Subject: Television console for our living-room range

We sell furniture to families and need a freestanding TV console with open bays and one wide drawer. The television stands on top, and the drawer takes cables and remote controls. We expect 300 a year at a middle price. It will be built by a small joinery workshop in batches of 25 to 50, so tooling made only for this model must stay small.

It may be up to 1,650 mm wide, 900 mm high and 550 mm deep, handle included. Four devices each need an open bay. The largest is 435 mm wide, 170 mm high and 380 mm deep, with 50 mm of plugs behind it. Plugs up to 40 mm across must pass out at the rear of each bay. Leave 200 mm clear underneath for cleaning.

The television weighs up to 50 kg, and the top may sag 3 mm under it. Allow 9 kg in each bay and in the drawer. The drawer should open at least 250 mm at a pull of 30 N or less. People will shove the console across the floor, with up to 150 N on one foot. Once set up as instructed, it must not fall over when a 25 kg child hangs on the open drawer.

Homes range from 30% humidity in winter to 65% in summer, and the drawer must not bind. Owners should be able to sand and refinish the outside.

Two people deliver it, so 75 kg is the limit. The carrier's carton is 1,700 × 620 × 620 mm inside. The buyer should put the console together by hand; many own no more than a drill and a screwdriver.

As for looks, we want brown wood grain outside, a dark interior in which black equipment disappears, and a leaf ornament at the feet that can be felt with a finger.

---

**What the brief fixes**

With a margin over the brief, the rated loads are 600 N on the top, 100 N in each bay and 100 N in the drawer. One foot must take a 200 N push, and the drawer a 200 N pull at its stop. Between 30% and 65% humidity, wood moves about three points of moisture either way from a mid-range workshop. At 0.27% a point, that is 0.8% across the grain.

**1. Two rows, with the drawer under two bays**

A 435 mm device needs a bay of about 454 mm. Four in a row would take 4 × 454 + 3 × 19 + 2 × 50 = 1,973 mm, which is over the limit. So three bays stand above, and the fourth stands beside a drawer two bays wide. The console is 1,500 mm wide. The upper openings are 189 mm high and the lower one 236 mm. From border to back there are 452 mm, against 430 needed.

**2. A solid shell with its grain running round**

Veneered board would move less, but a thin veneer is soon sanded through. Top, bottom and sides are therefore solid acacia, 24 mm thick, edge-glued, stained and lacquered. The grain runs along top and bottom and up the sides, so all four change depth together, by 470 × 0.8% = 3.8 mm.

Panels of 30 mm, like the shelf, would add 11 litres or 8 kg and pass the 75 kg limit.

The sides run full height. Tongues 10 mm long on top and bottom enter grooves 10.5 mm deep, so the shoulders close.

**3. A shelf stiff enough for the drawer below it**

The left upper divider stands over the drawer with nothing beneath it. It brings 200 N from the top to the middle of a 962 mm shelf span, which also carries 200 N of its own. As a simple beam, 452 × 30 mm at 11.5 GPa, the shelf sags 0.3 + 0.2 = 0.5 mm. At 24 mm thick it would sag 1.0 mm. A television on one central foot makes that 0.7 mm, or 1.3 mm at 24 mm.

Indoors, solid wood is reckoned to creep by 60% of its first sag. The drawer front is 231 mm high and grows 0.9 mm at each edge, so its 2.5 mm gap keeps 2.5 − 0.9 − 0.7 × 1.6 = 0.5 mm. A 24 mm shelf would come down 1.3 × 1.6 = 2.1 mm, and the front would rub.

**4. A black border that hides the working parts**

Rails and stiles of 26 × 20 mm sit 12 mm behind the shell's edge. Behind the lower rail there is room for 20 mm leg blocks and a 6 mm bay floor, level with the rail. Behind the left stile sits the 26 mm packer for the drawer slide. MDF liners close the pockets behind the stiles beside the bays.

**5. Whatever crosses the grain is free to slide**

The bay floor and liners are 428 mm deep and do not shrink with the case. Three points of drying need 3.5 mm, and 4 mm is left behind them. The slide packer is screwed fast at the front and through a slot at the rear. The slides' case members have two round holes and two slots.

**6. Ball-bearing slides**

Wooden runners would be cheaper. At 300 mm open, though, only 103 mm of the 415 mm drawer sides would be left behind the border. With friction of 0.35, a push more than 103 / (2 × 0.35) = 147 mm off centre would jam them, and the front reaches 461 mm. Bought slides, 400 mm long with 300 mm travel, avoid this. Their detents hold the drawer shut. Each has 13 mm of side room, within its 12.7 to 13.5 mm range.

The front is lock-jointed to the sides, so a pull loads wood as well as glue. Its 8 mm lips cover the slides.

**7. Legs that screw on by hand**

With glued-in legs the console would be 800 mm high and would not fit the carton any way round. Without legs the case is 555 mm high. Each leg carries an M10 hanger bolt that turns 14 mm into a steel plate let into the bottom. The leg's end grain seats on steel, so the bolt clamps no cross-grain wood that could shrink and loosen the joint.

A 200 N push at the foot gives 200 × 245 = 49 Nm. From the plate's edge to the far screws is 61 mm, so two screws share 800 N. They pass through the bottom into a hardwood block.

The weakest leg section is the 25 mm spigot at the tip's rim: 200 × 76 / 1,553 = 10 N/mm², low for a hardwood.

**8. Wall straps against tipping**

The feet are 340 mm apart front to rear. The empty console weighs about 68 kg, so 68 × 9.81 × 170 / 800 = 142 N at the top edge tips it. With 10 kg in the open drawer and 25 kg hanging on the knob, it lacks about 18 Nm.

Feet 18 mm farther out at front and rear would only just balance the child. The leg balls would then reach the case edge, and a pull at the top would still tip it. Two webbing straps go to the wall instead. Hanging straight down, 405 mm behind the front feet, they share about 44 N.

**Making 300 a year**

- Shell, shelf, dividers, drawer box: boards planed, edge-glued, sawn, routed and drilled. The case's grooves are stopped at the front with the cutter's radius and open at the rear for assembly.
- Border, blocks, packers: planed strip, cut to length, then routed or drilled where needed.
- Back, liners, bay floor: 6 mm MDF, painted black. Drawer bottom: 6 mm plywood.
- Legs: turned, bored for the bolt and stained dark.
- Leg tips: brass, lost-wax cast, 1,200 a year from one small wax die. Veins 1.2 mm deep leave 2 mm of the 3.2 mm wall.
- Knob: turned from brass bar.
- Bought: slides, leg plates, hanger bolts, straps, screws, washers and felt pads.

**Order of assembly**

1. Screw and glue the blocks to the bottom, glue on the packing strip, then fit the leg plates.
2. Screw the slide packer to the left side, and glue both sides to the bottom.
3. Slide in top, shelf and dividers from the rear; clamp and check the diagonals.
4. Glue in the border, then fit the bay floor and liners.
5. Screw in the slides' case members. Build the drawer with its slide members and knob, and push it in.
6. Screw on the back, then the straps.
7. Fit the legs, then glue on the tips, all leaves one way, and the pads. Number legs and plates, and remove the legs for packing.

**Check against the brief**

- Size: met, 1,500 × 800 mm and 496 mm deep from knob to strap screws; 1,650 × 900 × 550 mm is allowed.
- Devices: met, four bays 454 mm wide, at least 189 mm high and 452 mm deep, for 435, 170 and 430 mm.
- Plugs: met, a 50 mm hole behind each bay for plugs of 40 mm.
- Clear height underneath: met, 245 mm against 200 mm.
- Top sag: calculated at 2.7 mm of the 3 mm allowed, after years under a television on one central foot; too close to call met yet. Tied together by the dividers, top, shelf and bottom take 98 + 183 + 191 = 472 N for each millimetre of sag at mid-span. At the brief's loads, 490 N of television, 5/8 of the 265 N spread along the shelf and 44 N from the drawer make 700 N there. That is 1.5 mm, and the top bends 0.2 mm more between the dividers: with creep, 1.7 × 1.6 = 2.7 mm, which the creep test must confirm. At the rated loads it would be 3.2 mm. The back's help is not counted. A 24 mm shelf would take 94 N instead of 183 N, and miss the limit even at the brief's loads: (700 / 383 + 0.2) × 1.6 = 3.2 mm.
- Bay and drawer loads: rated at 100 N each; to be tested.
- Drawer opening: met, 300 mm against 250 mm.
- Pull of 30 N: to be tested; it depends on the bought detents.
- Shove on a foot: designed for 200 N; to be tested.
- Child on the drawer: relies wholly on the straps, and an unanchored console can fall, so the instructions must require them. The slides are rated at 45 kg a pair, or 22.5 kg each, and a child at one end of the front puts all 25 kg on one. Stronger slides must be chosen, and tested with this load at the drawer's edge.
- Humidity: not yet shown. With the television on one central foot and the shelf crept, 0.5 mm is left above the swollen drawer front. Across the drawer's width, packer, half the divider and drawer sides swell by (26 + 9.5 + 30) × 0.8% = 0.5 mm, and the slides can spare 2 × 0.3 = 0.6 mm. Making tolerances that fit into these gaps must be worked out, and the drawer tested.
- Refinishing: met, solid wood on every outer face but the back.
- Mass: open. The console comes to about 68 kg, which leaves 7 kg for carton, padding and heavier wood; acacia above 760 kg/m³ would bring it over 75 kg even unpacked. The boards need a density limit, and the first console must be weighed in its carton. 86.5 litres of acacia at 675 kg/m³ make 58 kg, sheets 7 kg and metal 2.5 kg. It is still a heavy lift for two.
- Carton: met, 1,500 × 555 × 496 mm without legs, in 1,700 × 620 × 620 mm; the legs, 267 mm long with their bolts, fit in the bays.
- Assembly by hand: met; only the wall fixings need tools.
- Looks: met, with cast leaves on the tips. The upper bays' ceiling is brown, but the rail hides it.
- Tooling: the leg tips' wax die is the only mould for this model; it and any routing jigs are still to be priced.
- Middle price: not costed; materials, bought parts and workshop hours must be added up before release.

design.py (build123d, millimetres) builds the pieces and their assembly, and ends with product, the parts list, where each made piece names the folder of its shop programs. Its other words: bodies: what moves as one, the first standing still; joins: how the copies of a body hold; joints: a tree, each at 0 in the pose drawn; holds_by: the pair that keeps a setting, or hand, or load; stops: copies that meet at the end of a range; order: each copy with the way it comes from, and how far; show: about six seconds of the product at work; carries: the load of its use; yearly: how many are made in a year; spec: the ratings, loads, sizes and flows of such a product.

FILE: design.py
"""TV console: a solid wood shell round four black bays and a drawer, on four ball-and-taper legs."""
from collections import namedtuple
from math import sqrt

from build123d import *


# Shell: the grain runs round the case. Each wide panel is edge-glued from boards and drawn as one solid
WIDTH, DEPTH, HEIGHT = 1500, 470, 800
LEG = 245
T = 24
EASE = 2  # radius of the outer edges; the others are broken by sanding
TONGUE = 10  # length and thickness of the corner tongues
HOUSING = 6  # depth of the other grooves
FIT, SLIDE = 0.3, 0.5  # play of a glued and of a sliding joint
BIG_R, SMALL_R = 6, 3.2  # corners of wide and of narrow grooves
RUN_OUT = 10  # how far an open groove passes the edge
FRONT, REAR = -DEPTH / 2, DEPTH / 2
CASE_H, CASE_Z = HEIGHT - LEG, (HEIGHT + LEG) / 2
INNER_W, INNER_H = WIDTH - 2 * T, CASE_H - 2 * T
FLOOR_Z, CEILING_Z = LEG + T, HEIGHT - T
SPAN = INNER_W + 2 * TONGUE

# Black border and bays
SETBACK, BORDER, BORDER_T = 12, 26, 20
DIVIDER = 19
SHELF_Z, SHELF_T = 531, 30  # underside and thickness: thicker than the shell, against creep
SHEET = 6  # back, liners, bay floor and drawer bottom
SHRINK = 4  # room behind whatever lies across the grain
FACE = FRONT + SETBACK
BEHIND = FACE + BORDER_T
INSIDE = REAR - SHEET
SILL_Z = FLOOR_Z + BORDER
OPEN_X = INNER_W / 2 - BORDER
BAY = (2 * OPEN_X - 2 * DIVIDER) / 3
DIVIDER_X, LINER_X = (BAY + DIVIDER) / 2, OPEN_X + SHEET / 2
UPPER_H = CEILING_Z - SHELF_Z - SHELF_T + 2 * HOUSING
LOWER_H = SHELF_Z - FLOOR_Z + 2 * HOUSING
UPPER_Z, LOWER_Z = (CEILING_Z + SHELF_Z + SHELF_T) / 2, (SHELF_Z + FLOOR_Z) / 2
LINER_D = INSIDE - SHRINK - BEHIND

# Screws as (diameter, length), with (clearance hole, pilot hole) by diameter
SMALL_SCREW, BLOCK_SCREW, PLATE_SCREW, KNOB_SCREW = (3, 20), (4, 35), (4, 40), (4, 30)
PACKER_SCREW, STRAP_SCREW, CASE_SLIDE_SCREW, DRAWER_SLIDE_SCREW = (4, 25), (4, 40), (4, 16), (4, 12)
PAN_H, LOW_H, POINT = 3.1, 2.2, 4  # pan head, low head for the slides, and point
CLEAR, PILOT = {3: 3.5, 4: 4.5}, {3: 2.1, 4: 2.8}
PILOT_DEPTH = 16
SINK = {3: 6, 4: 8}

# Back, screwed into a rebate, with a cable hole for each bay
REBATE, CABLE_D = 16, 50
BACK_W, BACK_H = INNER_W + 2 * (REBATE - SLIDE), INNER_H + 2 * (REBATE - SLIDE)
LONG_SCREWS = [180 * (i - 3.5) for i in range(8)]
SHELF_SCREWS = [LONG_SCREWS[i] for i in (0, 2, 5, 7)]
SIDE_SCREWS = [-130, 130]
BACK_SCREWS = [
    *[(x, s * (INNER_H + REBATE) / 2) for s in (-1, 1) for x in LONG_SCREWS],
    *[(s * (INNER_W + REBATE) / 2, z) for s in (-1, 1) for z in SIDE_SCREWS],
    *[(x, SHELF_Z + SHELF_T / 2 - CASE_Z) for x in SHELF_SCREWS],
]
CABLE_HOLES = [(i * 2 * DIVIDER_X, UPPER_Z - CASE_Z) for i in (-1, 0, 1)] + [(-2 * DIVIDER_X, LOWER_Z - CASE_Z)]  # seen from behind

# Anti-tip straps: screwed through the back into the top; the buyer screws their free eyes to the wall with fixings that suit it
STRAP_L, STRAP_W, STRAP_T, STRAP_END = 250, 20, 1.5, 12
STRAP_XS, STRAP_Z, STRAP_PILOT = [-360, 360], CEILING_Z + REBATE / 2, 33
STRAP_HOLES = [(x, STRAP_Z - CASE_Z) for x in STRAP_XS]

# Legs
LEG_X, LEG_Y = 580, 170
BALL_D, BALL_Z = 96, 188
TAPER_D, FOOT_D = 38, 26
SEAT_D = 50  # neck under the case
TAPER_Z = BALL_Z - sqrt(BALL_D**2 - TAPER_D**2) / 2
NECK_Z = BALL_Z + sqrt(BALL_D**2 - SEAT_D**2) / 2
PAD_D, PAD_T = 20, 2  # felt
TIP_Z, TIP_EDGE, TIP_TURN = 76, 2.5, -45
TIP_WALL, TIP_SOLE, TIP_PLAY, SOCKET_R = 3.2, 3, 0.4, 1  # socket, set on the leg with gap-filling glue
SPIGOT_Z = PAD_T + TIP_SOLE + 1
RELIEF = 1.2  # depth of the leaf veins
VEIN_ENDS, VEIN_BOW, VEIN_W = [(3, 0), (19, -14)], 2, 3.6
VEIN_Z, VEIN_PITCH, VEINS = 21, 10, 6
LEGS = [(sx * LEG_X, sy * LEG_Y) for sx in (-1, 1) for sy in (-1, 1)]

# Leg fixing: M10 x 1.5 hanger bolt into a steel plate, which is let into the bottom and screwed through it into a block
BOLT_D, BOLT_IN, BOLT_OUT = 10, 58, 22
BOLT_CLEAR, BOLT_PILOT, BOLT_DEPTH = 17, 7, 62
PLATE_D, PLATE_T, PLATE_PITCH, BOSS_D, BOSS_H = 80, 4, 42, 16, 10
RECESS_D = PLATE_D + 2 * SLIDE
PLATE_HOLES = [(sx * PLATE_PITCH / 2, sy * PLATE_PITCH / 2) for sx in (-1, 1) for sy in (-1, 1)]
PLATE_SCREWS = [(x + dx, y + dy) for x, y in LEGS for dx, dy in PLATE_HOLES]
BLOCK_L, BLOCK_W, BLOCK_T, BLOCK_END = 380, 64, BORDER - SHEET, 80
BLOCK_HOLES = [BLOCK_END - 35, BLOCK_END - BLOCK_L + 35]
BLOCK_SCREWS = [(x + x / LEG_X * offset, y) for x, y in LEGS for offset in BLOCK_HOLES]
PACKER_W = 30

# Drawer: it hangs at half height, so that its front swells into the upper and the lower gap alike
GAP = 2.5
OPENING = 2 * BAY + DIVIDER
DRAWER_X, DRAWER_Z = -DIVIDER_X, (SILL_Z + SHELF_Z) / 2
DRAWER_W, DRAWER_H = OPENING - 2 * GAP, SHELF_Z - SILL_Z - 2 * GAP
FRONT_EASE = 1

# Two-member ball-bearing slides, with holes on the 32 mm grid
SLIDE_L, SLIDE_H, STROKE = 400, 35, 300
SIDE_ROOM = 13  # the standard 12.7 slide takes 12.7 to 13.5, which leaves the wood room to swell
SLIDE_WEB, BUFFER, OUTER_FLANGE, INNER_FLANGE, INNER_WEB_H = 1.2, 3, 11, 9, 26
RACE_D, RACE_PITCH, RACE_Z, RACE_PLAY = 5, 28, 7, 0.1
STOP_L, STOP_W, STOP_H = 8, 12, 6.5  # opening stop at the front of the outer member, and the catch that meets it
SLIDE_HOLES = [35 + 32 * i for i in (0, 2, 5, 9)]
SLIDE_YS = [BEHIND + at for at in SLIDE_HOLES]
DRAWER_SLIDE_PILOT, CASE_SLIDE_PILOT = 11.5, 15.5

# Packer behind the left stile, for that slide: screwed fast at the front and through a slot at the rear
SLIDE_PACKER_H, FAST_YS, SLOT_Y = 50, [-135, -75], 165
SLOT_PLAY, HEAD_ROOM, HEAD_Z = 8, 10, 10
PACKER_YS = [*FAST_YS, SLOT_Y]

# Drawer box, lock-jointed to the front, whose lips hide the slides
FRONT_T, WALL, END_T, LOCK = BORDER_T, 15, 18, 6
LIP = FRONT_T - 2 * LOCK
WALL_L, WALL_H, END_Y = 415, 200, 150
UNDER = 12  # room under the bottom
BOX_W, WALL_Y = OPENING - 2 * (SIDE_ROOM + WALL), FACE + LIP
END_H = WALL_H - UNDER - SHEET
BASE_W, BASE_Y = BOX_W + 2 * (HOUSING - SLIDE), BEHIND - HOUSING
BASE_D = END_Y + END_T - BASE_Y
BASE_SCREWS = [240 * (i - 1.5) for i in range(4)]
BASE_HOLES = [(x, END_Y + END_T / 2) for x in BASE_SCREWS]

# Knob
KNOB_D, KNOB_L, KNOB_DOME, KNOB_RIM = 27, 32, 8, 3
STEM_D, STEM_FOOT_D, STEM_FOOT, STEM_R = 8, 13, 3, 2
KNOB_BACK = KNOB_L - KNOB_DOME - KNOB_RIM
KNOB_THREAD, KNOB_CORE, KNOB_HOLE = 12, 3.3, 15  # M4 x 0.7

# Washers: ISO 7093 M4 on the straps and behind the knob, DIN 137 M4 under the knob's screw
WASHER_D, WASHER_BORE, WASHER_T = 12, 4.3, 1
WAVE_D, WAVE_T = 9, 0.5

# Joints. Every board lies in its own XY plane with the grain along X.
Groove = namedtuple("Groove", "x0 x1 y0 y1 depth r")


def housing(x, width, depth=HOUSING, start=BEHIND, play=FIT):
    """Groove across a case panel, stopped at the front and open at the rear."""
    r, half = BIG_R if width > 2 * BIG_R else SMALL_R, (width + play) / 2
    return Groove(x - half, x + half, start - r, REAR + RUN_OUT, depth, r)


def notch(hand, x, length, y, thickness):
    """Front corner of a panel, cut away beyond x."""
    return Groove(*sorted((hand * x, hand * (length / 2 + RUN_OUT))), FRONT - RUN_OUT, y + BIG_R, thickness, BIG_R)


def across(x0, x1, width, depth):
    """Groove right across a board."""
    return Groove(*sorted((x0, x1)), -width / 2 - RUN_OUT, width / 2 + RUN_OUT, depth, 0)


def along(y0, y1, length, depth):
    """Groove right along a board."""
    return Groove(-length / 2 - RUN_OUT, length / 2 + RUN_OUT, *sorted((y0, y1)), depth, 0)


# Case joints
DIVIDER_HOUSINGS = [housing(s * DIVIDER_X, DIVIDER) for s in (-1, 1)]
LINER_HOUSINGS = [housing(s * LINER_X, SHEET, play=SLIDE) for s in (-1, 1)]
UPPER_HOUSINGS, LOWER_HOUSINGS = DIVIDER_HOUSINGS + LINER_HOUSINGS, [DIVIDER_HOUSINGS[1], LINER_HOUSINGS[1]]
LONG_JOINTS = [along(INSIDE, REAR + RUN_OUT, SPAN, REBATE), *[notch(s, INNER_W / 2, SPAN, FACE, T) for s in (-1, 1)]]
SHOULDERS = [across(s * INNER_W / 2, s * (SPAN / 2 + RUN_OUT), DEPTH, T - TONGUE) for s in (-1, 1)]
SHELF_NOTCHES = [notch(s, OPEN_X - FIT, SPAN, BEHIND, SHELF_T) for s in (-1, 1)]
FLOOR_GROOVE = [housing(LOWER_Z - SILL_Z + SHEET / 2, SHEET, play=SLIDE)]
SIDE_PILOTS, DIVIDER_PILOTS = [(CASE_Z - DRAWER_Z, y) for y in PACKER_YS], [(LOWER_Z - DRAWER_Z, y) for y in SLIDE_YS]


def side_joints(hand):
    """The grooves are deeper than the tongues are long, so that the shoulders close."""
    end = INNER_H / 2 + REBATE + SMALL_R
    return [
        Groove(-end, end, INSIDE, REAR + SMALL_R + 1, REBATE, SMALL_R),
        housing(hand * (SHELF_Z + SHELF_T / 2 - CASE_Z), SHELF_T, TONGUE + SLIDE),
        *[housing(s * (INNER_H + TONGUE) / 2, TONGUE, TONGUE + SLIDE, FACE) for s in (-1, 1)],
    ]


def divider_notches(height):
    return [notch(-1, height / 2 - HOUSING, height, BEHIND, DIVIDER), notch(1, height / 2 - HOUSING - BORDER - FIT, height, BEHIND, DIVIDER)]


def half_laps(length):
    return [across(s * (length / 2 - BORDER - FIT), s * (length / 2 + RUN_OUT), BORDER, BORDER_T / 2) for s in (-1, 1)]


# Drawer joints
def base_groove(length):
    return along(UNDER - WALL_H / 2, UNDER + SHEET + SLIDE - WALL_H / 2, length, HOUSING)


def wall_joints(hand):
    dados = [(LOCK, LOCK), (END_Y - WALL_Y, END_T)]
    ends = [[hand * (at + edge - WALL_L / 2) for edge in (-FIT / 2, width + FIT / 2)] for at, width in dados]
    return [base_groove(WALL_L), *[across(*pair, WALL_H, HOUSING) for pair in ends]]


def wall_pilots(hand):
    return [(hand * (y - WALL_Y - WALL_L / 2), 0) for y in SLIDE_YS]


FRONT_JOINTS = [base_groove(DRAWER_W), *[across(s * (BOX_W / 2 + HOUSING - FIT), s * (DRAWER_W / 2 + RUN_OUT), DRAWER_H, LOCK) for s in (-1, 1)]]
ON_FLOOR, UNDER_FLOOR = (Align.CENTER, Align.CENTER, Align.MIN), (Align.CENTER, Align.CENTER, Align.MAX)


def board(length, width, thickness, x=0, y=0):
    with Locations((x, y)):
        Box(length, width, thickness, align=ON_FLOOR)


def rout(grooves, z, way=-1):
    """Sinks grooves into the face at z: downward, or upward into an underside."""
    for g in grooves:
        with BuildSketch(Plane.XY.offset(z)) as outline:
            with Locations(((g.x0 + g.x1) / 2, (g.y0 + g.y1) / 2)):
                Rectangle(g.x1 - g.x0, g.y1 - g.y0)
            if g.r:
                fillet(outline.vertices(), g.r)
        extrude(outline.sketch, amount=way * g.depth, mode=Mode.SUBTRACT)


def edge_pilots(xs, y, z, way=1, d=3, depth=PILOT_DEPTH):
    """Pilot holes in an edge that faces along Y."""
    with Locations(*[Plane((x, y, z), z_dir=(0, way, 0)) for x in xs]):
        Hole(PILOT[d] / 2, depth)


def face_pilots(points, z, depth, way=1):
    """Pilot holes for the 4 mm screws, in a face that looks up, or down."""
    with Locations(*[Plane((x, y, z), z_dir=(0, 0, way)) for x, y in points]):
        Hole(PILOT[4] / 2, depth)


def sunk_holes(points, z, d):
    with Locations(*[(x, y, z) for x, y in points]):
        CounterSinkHole(CLEAR[d] / 2, SINK[d] / 2, counter_sink_angle=90)


def taper_r(z):
    return (FOOT_D + (TAPER_D - FOOT_D) * z / TAPER_Z) / 2


def make_long_panel(housings):
    with BuildPart() as panel:
        board(SPAN, DEPTH, T)
        fillet(panel.faces().sort_by(Axis.Z)[0].edges().filter_by(Axis.X), EASE)
        rout(LONG_JOINTS + housings, T)
        rout(SHOULDERS, 0, 1)
        edge_pilots(LONG_SCREWS, INSIDE, T - REBATE / 2)
    return panel.part


def make_top():
    with BuildPart() as top:
        add(make_long_panel(UPPER_HOUSINGS))
        edge_pilots(STRAP_XS, INSIDE, T - REBATE / 2, d=4, depth=STRAP_PILOT)
    return top.part


def make_bottom():
    with BuildPart() as bottom:
        add(make_long_panel(LOWER_HOUSINGS))
        with Locations(*[Plane((x, y, 0), z_dir=(0, 0, -1)) for x, y in LEGS]):
            CounterBoreHole(BOLT_CLEAR / 2, RECESS_D / 2, PLATE_T)
        face_pilots(PLATE_SCREWS, T, T)
        face_pilots(BLOCK_SCREWS, T, PILOT_DEPTH)
    return bottom.part


def make_side(hand):
    """hand: -1 for the left side, 1 for the right."""
    with BuildPart() as side:
        board(CASE_H, DEPTH, T)
        fillet(side.edges().filter_by(Axis.Z) + side.faces().sort_by(Axis.Z)[0].edges(), EASE)
        rout(side_joints(hand), T)
        edge_pilots(SIDE_SCREWS, INSIDE, T - REBATE / 2)
        if hand < 0:
            face_pilots(SIDE_PILOTS, T, PILOT_DEPTH)
    return side.part


def make_shelf():
    with BuildPart() as shelf:
        board(SPAN, INSIDE - FACE, SHELF_T, y=(INSIDE + FACE) / 2)
        rout(SHELF_NOTCHES + UPPER_HOUSINGS, SHELF_T)
        rout(LOWER_HOUSINGS, 0, 1)
        edge_pilots(SHELF_SCREWS, INSIDE, SHELF_T / 2)
    return shelf.part


def make_divider(height, grooves=()):
    with BuildPart() as divider:
        board(height, INSIDE - FACE, DIVIDER, y=(INSIDE + FACE) / 2)
        rout([*divider_notches(height), *grooves], DIVIDER)
    return divider.part


def make_upper_divider():
    return make_divider(UPPER_H)


def make_lower_divider():
    with BuildPart() as divider:
        add(make_divider(LOWER_H, FLOOR_GROOVE))
        face_pilots(DIVIDER_PILOTS, 0, CASE_SLIDE_PILOT, -1)
    return divider.part


def make_liner(height):
    """End wall of a bay, flush with the border; it stands in the lower groove and has play in the upper."""
    with BuildPart() as liner:
        board(height - 2 * SLIDE, LINER_D, SHEET, -SLIDE, BEHIND + LINER_D / 2)
    return liner.part


def make_bay_floor():
    with BuildPart() as floor:
        board(BAY + HOUSING - SLIDE, LINER_D, SHEET, (SLIDE - HOUSING) / 2, BEHIND + LINER_D / 2)
    return floor.part


def make_border(length):
    """Rail or stile, half-lapped at both ends."""
    with BuildPart() as strip:
        board(length - 2 * FIT, BORDER, BORDER_T)
        rout(half_laps(length), BORDER_T)
    return strip.part


def make_back():
    with BuildPart() as back:
        board(BACK_W, BACK_H, SHEET)
        sunk_holes(BACK_SCREWS, SHEET, 3)
        with Locations(*STRAP_HOLES):
            Hole(CLEAR[4] / 2)
        with Locations(*CABLE_HOLES):
            Hole(CABLE_D / 2)
    return back.part


def make_leg_block():
    with BuildPart() as block:
        board(BLOCK_L, BLOCK_W, BLOCK_T, BLOCK_END - BLOCK_L / 2)
        Hole(BOLT_CLEAR / 2)
        face_pilots(PLATE_HOLES, BLOCK_T, BLOCK_T)
        sunk_holes([(x, 0) for x in BLOCK_HOLES], BLOCK_T, 4)
    return block.part


def make_packer():
    with BuildPart() as packer:
        board(BLOCK_L, PACKER_W, BLOCK_T)
    return packer.part


def make_slide_packer():
    with BuildPart() as packer:
        board(SLIDE_L, SLIDE_PACKER_H, BORDER, BEHIND + SLIDE_L / 2)
        with Locations(*[(y, 0, BORDER) for y in FAST_YS]):
            CounterBoreHole(CLEAR[4] / 2, HEAD_ROOM / 2, BORDER - HEAD_Z)
        for z, size in ((0, CLEAR[4]), (HEAD_Z, HEAD_ROOM)):
            with BuildSketch(Plane.XY.offset(z)), Locations((SLOT_Y, 0)):
                SlotCenterToCenter(SLOT_PLAY, size)
            extrude(amount=BORDER, mode=Mode.SUBTRACT)
        face_pilots([(y, 0) for y in SLIDE_YS], BORDER, CASE_SLIDE_PILOT)
    return packer.part


def make_drawer_front():
    with BuildPart() as front:
        board(DRAWER_W, DRAWER_H, FRONT_T)
        fillet(front.faces().sort_by(Axis.Z)[0].edges(), FRONT_EASE)
        rout(FRONT_JOINTS, FRONT_T)
        with BuildSketch(Plane.XY.offset(LIP)), GridLocations(DRAWER_W, 0, 2, 1):
            Rectangle(DRAWER_W - BOX_W, DRAWER_H)
        extrude(amount=LOCK, mode=Mode.SUBTRACT)
        Hole(CLEAR[4] / 2)
    return front.part


def make_drawer_side(hand):
    """hand: 1 for the left side, -1 for the right."""
    with BuildPart() as wall:
        board(WALL_L, WALL_H, WALL)
        rout(wall_joints(hand), WALL)
        face_pilots(wall_pilots(hand), 0, DRAWER_SLIDE_PILOT, -1)
    return wall.part


def make_drawer_back():
    with BuildPart() as end:
        board(BOX_W + 2 * HOUSING, END_H, END_T, y=END_H / 2)
        edge_pilots(BASE_SCREWS, 0, END_T / 2, -1)
    return end.part


def make_drawer_bottom():
    with BuildPart() as base:
        board(BASE_W, BASE_D, SHEET, y=BASE_Y + BASE_D / 2)
        sunk_holes(BASE_HOLES, SHEET, 3)
    return base.part


def make_knob():
    with BuildPart() as knob:
        with BuildSketch(Plane.XZ):
            with BuildLine():
                rim = (KNOB_D / 2, KNOB_BACK + KNOB_RIM)
                Polyline((0, KNOB_L), (0, 0), (STEM_FOOT_D / 2, 0), (STEM_FOOT_D / 2, STEM_FOOT), (STEM_D / 2, KNOB_BACK - STEM_R))
                RadiusArc((STEM_D / 2, KNOB_BACK - STEM_R), (STEM_D / 2 + STEM_R, KNOB_BACK), STEM_R)
                Polyline((STEM_D / 2 + STEM_R, KNOB_BACK), (KNOB_D / 2, KNOB_BACK), rim)
                TangentArc((0, KNOB_L), rim, tangent=(1, 0))
            make_face()
        revolve(axis=Axis.Z)
        Cylinder(KNOB_SCREW[0] / 2, KNOB_THREAD, align=ON_FLOOR, mode=Mode.SUBTRACT)
        Cylinder(KNOB_CORE / 2, KNOB_HOLE, align=ON_FLOOR, mode=Mode.SUBTRACT)
    return knob.part


def make_leg():
    spigot = TIP_WALL + TIP_PLAY
    with BuildPart() as leg:
        with BuildSketch(Plane.XZ):
            with BuildLine():
                Polyline((SEAT_D / 2, NECK_Z), (SEAT_D / 2, LEG), (0, LEG), (0, SPIGOT_Z), (taper_r(SPIGOT_Z) - spigot, SPIGOT_Z),
                         (taper_r(TIP_Z) - spigot, TIP_Z), (taper_r(TIP_Z), TIP_Z), (TAPER_D / 2, TAPER_Z))
                ThreePointArc((TAPER_D / 2, TAPER_Z), (BALL_D / 2, BALL_Z), (SEAT_D / 2, NECK_Z))
            make_face()
        revolve(axis=Axis.Z)
        with Locations((0, 0, LEG)):
            Hole(BOLT_PILOT / 2, BOLT_DEPTH)
    return leg.part


def taper(z0, z1, less=0, mode=Mode.ADD):
    with Locations((0, 0, z0)):
        Cone(taper_r(z0) - less, taper_r(z1) - less, z1 - z0, align=ON_FLOOR, mode=mode)

def make_leg_tip():
    """Cast cap with a leaf on each side: the veins are sunk, and leave the stem standing between them."""
    with BuildPart() as veins:
        with BuildSketch(Plane.XZ):
            with BuildLine(mode=Mode.PRIVATE) as vein:
                SagittaArc(*VEIN_ENDS, -VEIN_BOW)
            with Locations(*[(0, VEIN_Z + i * VEIN_PITCH) for i in range(VEINS)]):
                SlotArc(vein.edge(), VEIN_W)
            mirror(about=Plane.YZ)
        extrude(amount=TAPER_D / 2, both=True)
        taper(PAD_T, TIP_Z, RELIEF, Mode.SUBTRACT)
    with BuildPart() as tip:
        taper(PAD_T, TIP_Z)
        fillet(tip.faces().sort_by(Axis.Z)[0].edges(), TIP_EDGE)
        taper(PAD_T + TIP_SOLE, TIP_Z, TIP_WALL, Mode.SUBTRACT)
        fillet(tip.edges().filter_by_position(Axis.Z, PAD_T + TIP_SOLE, PAD_T + TIP_SOLE), SOCKET_R)
        add(veins.part, mode=Mode.SUBTRACT)
    return tip.part


def make_turned(*steps):
    """A bought round part, from the (radius, z) corners of its half section."""
    with BuildPart() as part:
        with BuildSketch(Plane.XZ):
            with BuildLine():
                Polyline(*steps, close=True)
            make_face()
        revolve(axis=Axis.Z)
    return part.part


def make_wood_screw(d, length):
    return make_turned((0, 0), (d, 0), (d / 2, -d / 2), (d / 2, 1.2 * d - length), (0.1, -length), (0, -length))

def make_pan_screw(d, length, point=POINT, head=PAN_H):
    tip = [(d / 2, point - length), (0.1, -length)] if point else [(d / 2, -length)]
    return make_turned((0, head), (0.6 * d, head), (d, 1.4), (d, 0), (d / 2, 0), *tip, (0, -length))


def make_ring(outside, bore, height):
    return make_turned((bore / 2, 0), (outside / 2, 0), (outside / 2, height), (bore / 2, height))


def make_outer_slide():
    """Its slots let the wood move behind the two front screws."""
    with BuildPart() as member:
        board(SLIDE_L, SLIDE_H, OUTER_FLANGE, SLIDE_L / 2)
        rout([Groove(0, SLIDE_L - BUFFER, SLIDE_WEB - SLIDE_H / 2, SLIDE_H / 2 - SLIDE_WEB, OUTER_FLANGE - SLIDE_WEB, 0)], OUTER_FLANGE)
        with BuildSketch(Plane.YZ), Locations((0, RACE_Z)), GridLocations(RACE_PITCH, 0, 2, 1):
            Circle(RACE_D / 2)
        extrude(amount=SLIDE_L)
        with Locations((0, 0, SLIDE_WEB)):
            board(STOP_L, STOP_W, STOP_H, STOP_L / 2)
        with BuildSketch():
            with Locations(*[(at, 0) for at in SLIDE_HOLES[:2]]):
                Circle(CLEAR[4] / 2)
            with Locations(*[(at, 0) for at in SLIDE_HOLES[2:]]):
                SlotCenterToCenter(SLOT_PLAY, CLEAR[4])
        extrude(amount=SLIDE_WEB, mode=Mode.SUBTRACT)
    return member.part


def make_inner_slide():
    length, half = SLIDE_L - BUFFER, (RACE_PITCH - RACE_D) / 2 - SLIDE_WEB
    with BuildPart() as member:
        with Locations((0, 0, SIDE_ROOM - INNER_FLANGE)):
            board(length, INNER_WEB_H, INNER_FLANGE, length / 2)
        rout([Groove(0, length, -half, half, INNER_FLANGE - SLIDE_WEB, 0)], SIDE_ROOM - INNER_FLANGE, 1)
        with BuildSketch(Plane.YZ), Locations((0, RACE_Z)), GridLocations(RACE_PITCH, 0, 2, 1):
            Circle((RACE_D + RACE_PLAY) / 2)
        extrude(amount=length, mode=Mode.SUBTRACT)
        with Locations((STROKE + STOP_L, 0, SIDE_ROOM - SLIDE_WEB - STOP_H)):
            board(STOP_L, STOP_W, STOP_H, STOP_L / 2)
        with Locations(*[(at, 0, SIDE_ROOM) for at in SLIDE_HOLES]):
            Hole(CLEAR[4] / 2)
    return member.part


def make_strap():
    with BuildPart() as strap:
        board(STRAP_L, STRAP_W, STRAP_T, STRAP_L / 2 - STRAP_END)
        with Locations((0, 0), (STRAP_L - 2 * STRAP_END, 0)):
            Hole(CLEAR[4] / 2)
    return strap.part


def make_hanger_bolt():
    r = BOLT_D / 2
    return make_turned((0, BOLT_OUT), (r, BOLT_OUT), (r, r - BOLT_IN), (r / 3, -BOLT_IN), (0, -BOLT_IN))


def make_leg_plate():
    with BuildPart() as plate:
        Cylinder(PLATE_D / 2, PLATE_T, align=UNDER_FLOOR)
        Cylinder(BOSS_D / 2, PLATE_T + BOSS_H, align=UNDER_FLOOR)
        Hole(BOLT_D / 2)
        sunk_holes(PLATE_HOLES, 0, 4)
    return plate.part


def facing(origin, z_dir, x_dir):
    return Plane(origin, x_dir, z_dir).location


LEFT, RIGHT, FORE, AFT, DOWN, UP = (-1, 0, 0), (1, 0, 0), (0, -1, 0), (0, 1, 0), (0, 0, -1), (0, 0, 1)
BASE_Z = DRAWER_Z - WALL_H / 2 + UNDER
SLIDES = [facing((DRAWER_X + s * OPENING / 2, BEHIND, DRAWER_Z), (-s, 0, 0), AFT) for s in (-1, 1)]
STRAPS = [facing((x, REAR, STRAP_Z), AFT, DOWN) for x in STRAP_XS]

if __name__ == "__main__":
    rail, stile, divider, liner = make_border(INNER_W), make_border(INNER_H), make_upper_divider(), make_liner(UPPER_H)
    block, leg, tip, plate, bolt = make_leg_block(), make_leg(), make_leg_tip(), make_leg_plate(), make_hanger_bolt()
    small_screw, block_screw, plate_screw = make_wood_screw(*SMALL_SCREW), make_wood_screw(*BLOCK_SCREW), make_wood_screw(*PLATE_SCREW)
    packer_screw, strap_screw = make_pan_screw(*PACKER_SCREW), make_pan_screw(*STRAP_SCREW)
    case_screw, wall_screw = make_pan_screw(*CASE_SLIDE_SCREW, head=LOW_H), make_pan_screw(*DRAWER_SLIDE_SCREW, head=LOW_H)
    outer, inner, strap, pad = make_outer_slide(), make_inner_slide(), make_strap(), make_ring(PAD_D, 0, PAD_T)
    washer, wave = make_ring(WASHER_D, WASHER_BORE, WASHER_T), make_ring(WAVE_D, WASHER_BORE, WAVE_T)
    assembly = Compound(children=[
        Pos(0, 0, LEG) * make_bottom(),  # Bottom-1
        facing((0, 0, HEIGHT), DOWN, LEFT) * make_top(),  # Top-1
        facing((-WIDTH / 2, 0, CASE_Z), RIGHT, DOWN) * make_side(-1),  # Left side-1
        facing((WIDTH / 2, 0, CASE_Z), LEFT, UP) * make_side(1),  # Right side-1
        Pos(0, 0, SHELF_Z) * make_shelf(),  # Shelf-1
        *[facing((s * DIVIDER_X + DIVIDER / 2, 0, UPPER_Z), LEFT, UP) * divider for s in (-1, 1)],  # Upper divider
        facing((DIVIDER_X - DIVIDER / 2, 0, LOWER_Z), RIGHT, DOWN) * make_lower_divider(),  # Lower divider-1
        *[facing((s * LINER_X + SHEET / 2, 0, UPPER_Z), LEFT, UP) * liner for s in (-1, 1)],  # Upper liner
        facing((OPEN_X + SHEET, 0, LOWER_Z), LEFT, UP) * make_liner(LOWER_H),  # Lower liner-1
        Pos(2 * DIVIDER_X, 0, SILL_Z - SHEET) * make_bay_floor(),  # Bay floor-1
        *[facing((0, BEHIND, CASE_Z + s * (INNER_H - BORDER) / 2), FORE, RIGHT) * rail for s in (-1, 1)],  # Rail
        *[facing((s * (OPEN_X + BORDER / 2), FACE, CASE_Z), AFT, UP) * stile for s in (-1, 1)],  # Stile
        facing((0, INSIDE, CASE_Z), AFT, LEFT) * make_back(),  # Back-1
        *[facing((x, REAR, CASE_Z + z), AFT, LEFT) * small_screw for x, z in BACK_SCREWS],  # Back screw
        *[place * strap for place in STRAPS],  # Wall strap
        *[place * Pos(Z=STRAP_T) * washer for place in STRAPS],  # Strap washer
        *[place * Pos(Z=STRAP_T + WASHER_T) * strap_screw for place in STRAPS],  # Strap screw
        *[facing((x, y, FLOOR_Z), UP, (x, 0, 0)) * block for x, y in LEGS],  # Leg block
        *[Pos(x, y, FLOOR_Z + BLOCK_T) * block_screw for x, y in BLOCK_SCREWS],  # Block screw
        *[facing((x, y, LEG), DOWN, RIGHT) * plate for x, y in LEGS],  # Leg plate
        *[facing((x, y, LEG), DOWN, RIGHT) * plate_screw for x, y in PLATE_SCREWS],  # Plate screw
        Pos(2 * DIVIDER_X, 0, FLOOR_Z) * make_packer(),  # Packer-1
        facing((-INNER_W / 2, 0, DRAWER_Z), RIGHT, AFT) * make_slide_packer(),  # Slide packer-1
        *[facing((HEAD_Z - INNER_W / 2, y, DRAWER_Z), RIGHT, AFT) * packer_screw for y in PACKER_YS],  # Packer screw
        *[place * outer for place in SLIDES],  # Outer slide
        *[place * inner for place in SLIDES],  # Inner slide
        *[place * Pos(at, 0, SLIDE_WEB) * case_screw for place in SLIDES for at in SLIDE_HOLES],  # Outer slide screw
        *[place * Pos(at, 0, SIDE_ROOM - SLIDE_WEB) * Rot(X=180) * wall_screw for place in SLIDES for at in SLIDE_HOLES],  # Inner slide screw
        facing((DRAWER_X, FACE, DRAWER_Z), AFT, LEFT) * make_drawer_front(),  # Drawer front-1
        facing((DRAWER_X - BOX_W / 2 - WALL, WALL_Y + WALL_L / 2, DRAWER_Z), RIGHT, AFT) * make_drawer_side(1),  # Left drawer side-1
        facing((DRAWER_X + BOX_W / 2 + WALL, WALL_Y + WALL_L / 2, DRAWER_Z), LEFT, FORE) * make_drawer_side(-1),  # Right drawer side-1
        facing((DRAWER_X, END_Y, BASE_Z + SHEET), AFT, LEFT) * make_drawer_back(),  # Drawer back-1
        facing((DRAWER_X, 0, BASE_Z + SHEET), DOWN, LEFT) * make_drawer_bottom(),  # Drawer bottom-1
        *[facing((DRAWER_X + x, y, BASE_Z), DOWN, LEFT) * small_screw for x, y in BASE_HOLES],  # Drawer screw
        facing((DRAWER_X, FACE, DRAWER_Z), FORE, RIGHT) * make_knob(),  # Knob-1
        facing((DRAWER_X, BEHIND, DRAWER_Z), AFT, UP) * washer,  # Knob washer-1
        facing((DRAWER_X, BEHIND + WASHER_T, DRAWER_Z), AFT, UP) * wave,  # Wave washer-1
        facing((DRAWER_X, BEHIND + WASHER_T + WAVE_T, DRAWER_Z), AFT, UP) * make_pan_screw(*KNOB_SCREW, point=0),  # Knob screw-1
        *[Pos(x, y) * leg for x, y in LEGS],  # Leg
        *[Pos(x, y, LEG) * bolt for x, y in LEGS],  # Hanger bolt
        *[Pos(x, y) * Rot(Z=TIP_TURN) * tip for x, y in LEGS],  # Leg tip
        *[Pos(x, y) * pad for x, y in LEGS],  # Pad
    ])


def copies(name, count):
    return [f"{name}-{i + 1}" for i in range(count)]


def put(names, way, travel):
    return {"put": names, "from": way, "travel": travel}


def made(names, material, finish):
    return {name: {"folder": name.lower().replace(" ", "_"), "material": material, "finish": finish} for name in names}


def thread(d, pitch, z0, z1, male=True):
    return {"male": male, "d": d, "pitch": pitch, "from": [0, 0, z0], "to": [0, 0, z1]}


def pan_head(kind, size, grams):
    return {"bought": "%s wood screw %dx%d" % (kind, *size), **STEEL, "grams": grams, "threads": [thread(size[0], -1.8, 0, -size[1])]}


MANGO = "acacia"
BLACK = "#1c1c1e paint"
STEEL = {"material": "cold-heading steel C10C", "finish": "zinc steel"}
PRESSED_STEEL = {"material": "steel DC01", "finish": "zinc steel"}
LARGE_WASHER = {"bought": "large washer ISO 7093 M4", **PRESSED_STEEL, "grams": 0.8}
BALL_SLIDE = {"bought": f"ball-bearing drawer slide {SLIDE_L}x{SLIDE_H}x12.7, travel {STROKE}, 45 kg a pair, with hold-in detent, "
                        "rubber-buffered stops and release lever", **PRESSED_STEEL}
LONG, SIDES, WALLS = ["Bottom-1", "Top-1"], ["Left side-1", "Right side-1"], ["Left drawer side-1", "Right drawer side-1"]
RAILS, STILES, OUTERS, INNERS = [copies(name, 2) for name in ("Rail", "Stile", "Outer slide", "Inner slide")]
OUTER_SCREWS, INNER_SCREWS = copies("Outer slide screw", 8), copies("Inner slide screw", 8)
GLUED = [
    *[(panel, side) for panel in LONG + ["Shelf-1"] for side in SIDES],
    *[(divider, panel) for divider in copies("Upper divider", 2) for panel in ("Top-1", "Shelf-1")],
    ("Lower divider-1", "Shelf-1"), ("Lower divider-1", "Bottom-1"),
    *zip(RAILS, LONG), *zip(STILES, SIDES), *[(rail, stile) for rail in RAILS for stile in STILES],
    *zip(copies("Upper liner", 2), STILES), ("Lower liner-1", "Stile-2"),  # at the front only: they slide in their grooves
    *[(strip, "Bottom-1") for strip in copies("Leg block", 4) + ["Packer-1"]], ("Bay floor-1", "Leg block-3"),
    *[(wall, end) for wall in WALLS for end in ("Drawer front-1", "Drawer back-1")],
    *zip(copies("Leg tip", 4), copies("Leg", 4)),
    *zip(copies("Pad", 4), copies("Leg tip", 4)),  # by their own adhesive backing
]

product = {
    "name": "TV console",
    "yearly": 300,
    "pieces": {
        **made(["Top", "Bottom", "Left side", "Right side"], MANGO, "mahogany"),  # brown stain under lacquer
        **made(["Leg"], MANGO, "rosewood"),  # dark stain under lacquer
        **made(["Shelf", "Upper divider", "Lower divider", "Rail", "Stile", "Drawer front"], MANGO, BLACK),
        **made(["Back", "Upper liner", "Lower liner", "Bay floor"], "MDF", BLACK),
        **made(["Leg block", "Packer", "Slide packer", "Left drawer side", "Right drawer side", "Drawer back"], MANGO, MANGO),
        **made(["Drawer bottom"], "plywood", "plywood"),
        **made(["Leg tip"], "brass CC754S", "brass"),
        # the knob is brass with a bronze patina under lacquer
        "Knob": {"folder": "knob", "material": "brass C360", "finish": "bronze", "threads": [thread(4, 0.7, 0, KNOB_THREAD, False)]},
        "Back screw": {"bought": "WOOD %dx%d" % SMALL_SCREW},
        "Drawer screw": {"bought": "WOOD %dx%d" % SMALL_SCREW},
        "Block screw": {"bought": "WOOD %dx%d" % BLOCK_SCREW},
        "Plate screw": {"bought": "WOOD %dx%d" % PLATE_SCREW},
        "Packer screw": pan_head("pan-head", PACKER_SCREW, 3),
        "Strap screw": pan_head("pan-head", STRAP_SCREW, 4),
        "Outer slide screw": pan_head("low pan-head", CASE_SLIDE_SCREW, 1.8),
        "Inner slide screw": pan_head("low pan-head", DRAWER_SLIDE_SCREW, 1.5),
        "Outer slide": {**BALL_SLIDE, "grams": 240},
        "Inner slide": {**BALL_SLIDE, "grams": 140},
        "Wall strap": {"bought": f"anti-tip furniture strap {STRAP_L}x{STRAP_W}, nylon webbing with two eyelets, 1 kN", "material": "webbing",
                       "finish": "black fabric", "grams": 8},
        "Knob screw": {"bought": "ISO7045 M%dx%d" % KNOB_SCREW},
        "Knob washer": LARGE_WASHER,
        "Strap washer": LARGE_WASHER,
        "Wave washer": {"bought": "DIN137 M4"},
        "Hanger bolt": {"bought": f"hanger bolt M{BOLT_D}x{BOLT_IN + BOLT_OUT}", **STEEL, "grams": 38,
                        "threads": [thread(BOLT_D, 1.5, 0, BOLT_OUT), thread(BOLT_D, -4.5, 0, -BOLT_IN)]},
        "Leg plate": {"bought": f"leg mounting plate {PLATE_D}x{PLATE_T} with M{BOLT_D} boss", "material": "mild steel S235", "finish": "zinc steel",
                      "grams": 160, "threads": [thread(BOLT_D, 1.5, 0, -PLATE_T - BOSS_H, False)]},
        "Pad": {"bought": "self-adhesive felt pad 20x2", "material": "felt", "finish": "black felt", "grams": 0.2},
    },
    "bodies": {
        "case": LONG,
        "drawer": ["Drawer front-1", *WALLS, "Drawer back-1", "Drawer bottom-1", *copies("Drawer screw", 4), *INNERS, *INNER_SCREWS,
                   "Knob-1", "Knob washer-1", "Wave washer-1", "Knob screw-1"],
    },
    "joins": [[a, b, "glue"] for a, b in GLUED],
    "joints": [
        # the slides' detents keep it shut; with both release levers pressed, it passes the end of this range and comes right out
        {"name": "pull", "type": "slide", "on": "case", "moves": "drawer", "at": [DRAWER_X, 0, DRAWER_Z], "axis": FORE, "range": [0, STROKE],
         "holds_by": [OUTERS[0], INNERS[0]]},
    ],
    "stops": [{"joint": "pull", "at": at, "between": pair} for at in (0, STROKE) for pair in zip(INNERS, OUTERS)],
    "order": [
        {"put": ["Bottom-1"]},
        put([*copies("Leg block", 4), "Packer-1"], UP, 60),
        put(copies("Block screw", 8), UP, 70),
        put(copies("Leg plate", 4), DOWN, 30),
        put(copies("Plate screw", 16), DOWN, 50),
        # the sides stand on the bench beside the bottom; top and shelf slide in from the rear, carried at both ends, and the case is then clamped
        {"group": "left side", "steps": [{"put": ["Left side-1"]}, put(["Slide packer-1"], RIGHT, 20), put(copies("Packer screw", 3), RIGHT, 40)]},
        put(["@left side"], LEFT, 60),
        put(["Right side-1"], RIGHT, 40),
        put(["Top-1"], AFT, DEPTH),
        put(["Shelf-1"], AFT, DEPTH),
        put(["Lower divider-1", *copies("Upper divider", 2)], AFT, DEPTH),
        put(RAILS, FORE, 60),
        put(STILES, FORE, 60),
        {"put": ["Bay floor-1"], "path": [[HOUSING + 1, 0, 0], [0, 0, BORDER], [0, DEPTH, 0]]},
        put(["Lower liner-1", *copies("Upper liner", 2)], AFT, DEPTH),
        # each slide is parted at its release lever, and its members snap together again when the drawer is pushed in
        put(OUTERS, AFT, DEPTH),
        put(OUTER_SCREWS[:4], RIGHT, 30),
        put(OUTER_SCREWS[4:], LEFT, 30),
        {"group": "drawer", "steps": [
            {"put": ["Drawer front-1"]},
            put(["Left drawer side-1"], LEFT, 40),
            put(["Drawer back-1"], RIGHT, 40),
            put(["Right drawer side-1"], RIGHT, 40),
            put(["Drawer bottom-1"], AFT, DEPTH),
            put(copies("Drawer screw", 4), DOWN, 40),
            put(INNERS, AFT, DEPTH),
            put(INNER_SCREWS[:4], LEFT, 30),
            put(INNER_SCREWS[4:], RIGHT, 30),
            put(["Knob-1"], FORE, 40),
            *[put([name], AFT, 40) for name in ("Knob washer-1", "Wave washer-1", "Knob screw-1")],
        ]},
        put(["@drawer"], FORE, DEPTH),
        put(["Back-1"], AFT, 40),
        put(copies("Back screw", len(BACK_SCREWS)), AFT, 40),
        *[put(copies(name, 2), AFT, 50) for name in ("Wall strap", "Strap washer", "Strap screw")],
        # each bolt is screwed into its leg, and the leg into its plate, with the case lying on its top
        *[step for i in range(1, 5) for step in (
            {"group": f"leg {i}", "steps": [{"put": [f"Leg-{i}"]}, put([f"Hanger bolt-{i}"], UP, 70)]}, put([f"@leg {i}"], DOWN, 60))],
        # the tips are glued on the tightened legs, all leaves one way; each leg is numbered to its plate before it comes off for packing
        put(copies("Leg tip", 4), DOWN, 80),
        put(copies("Pad", 4), DOWN, 10),
    ],
    "show": [{"move": {"pull": STROKE}, "seconds": 2.5}, {"move": {"pull": STROKE}, "seconds": 1}, {"move": {"pull": 0}, "seconds": 2.5}],
    "carries": [
        {"on": ["Top-1"], "newtons": 600},
        {"on": ["Shelf-1"], "newtons": 300},
        {"on": ["Bay floor-1"], "newtons": 100},
        {"on": ["Drawer bottom-1"], "newtons": 100},
    ],
    "spec": {
        "size": [WIDTH, REAR - FACE + KNOB_L + STRAP_T + WASHER_T + PAN_H, HEIGHT],
        "loads": [
            {"joint": "pull", "newtons": 200},
            {"on": "Knob-1", "newtons": 200, "way": FORE},
            {"on": "Strap screw-1", "newtons": 270, "way": AFT},
            {"on": "Leg tip-1", "newtons": 200, "way": RIGHT},
            {"on": "Leg tip-3", "newtons": 200, "way": AFT},
        ],
    },
}
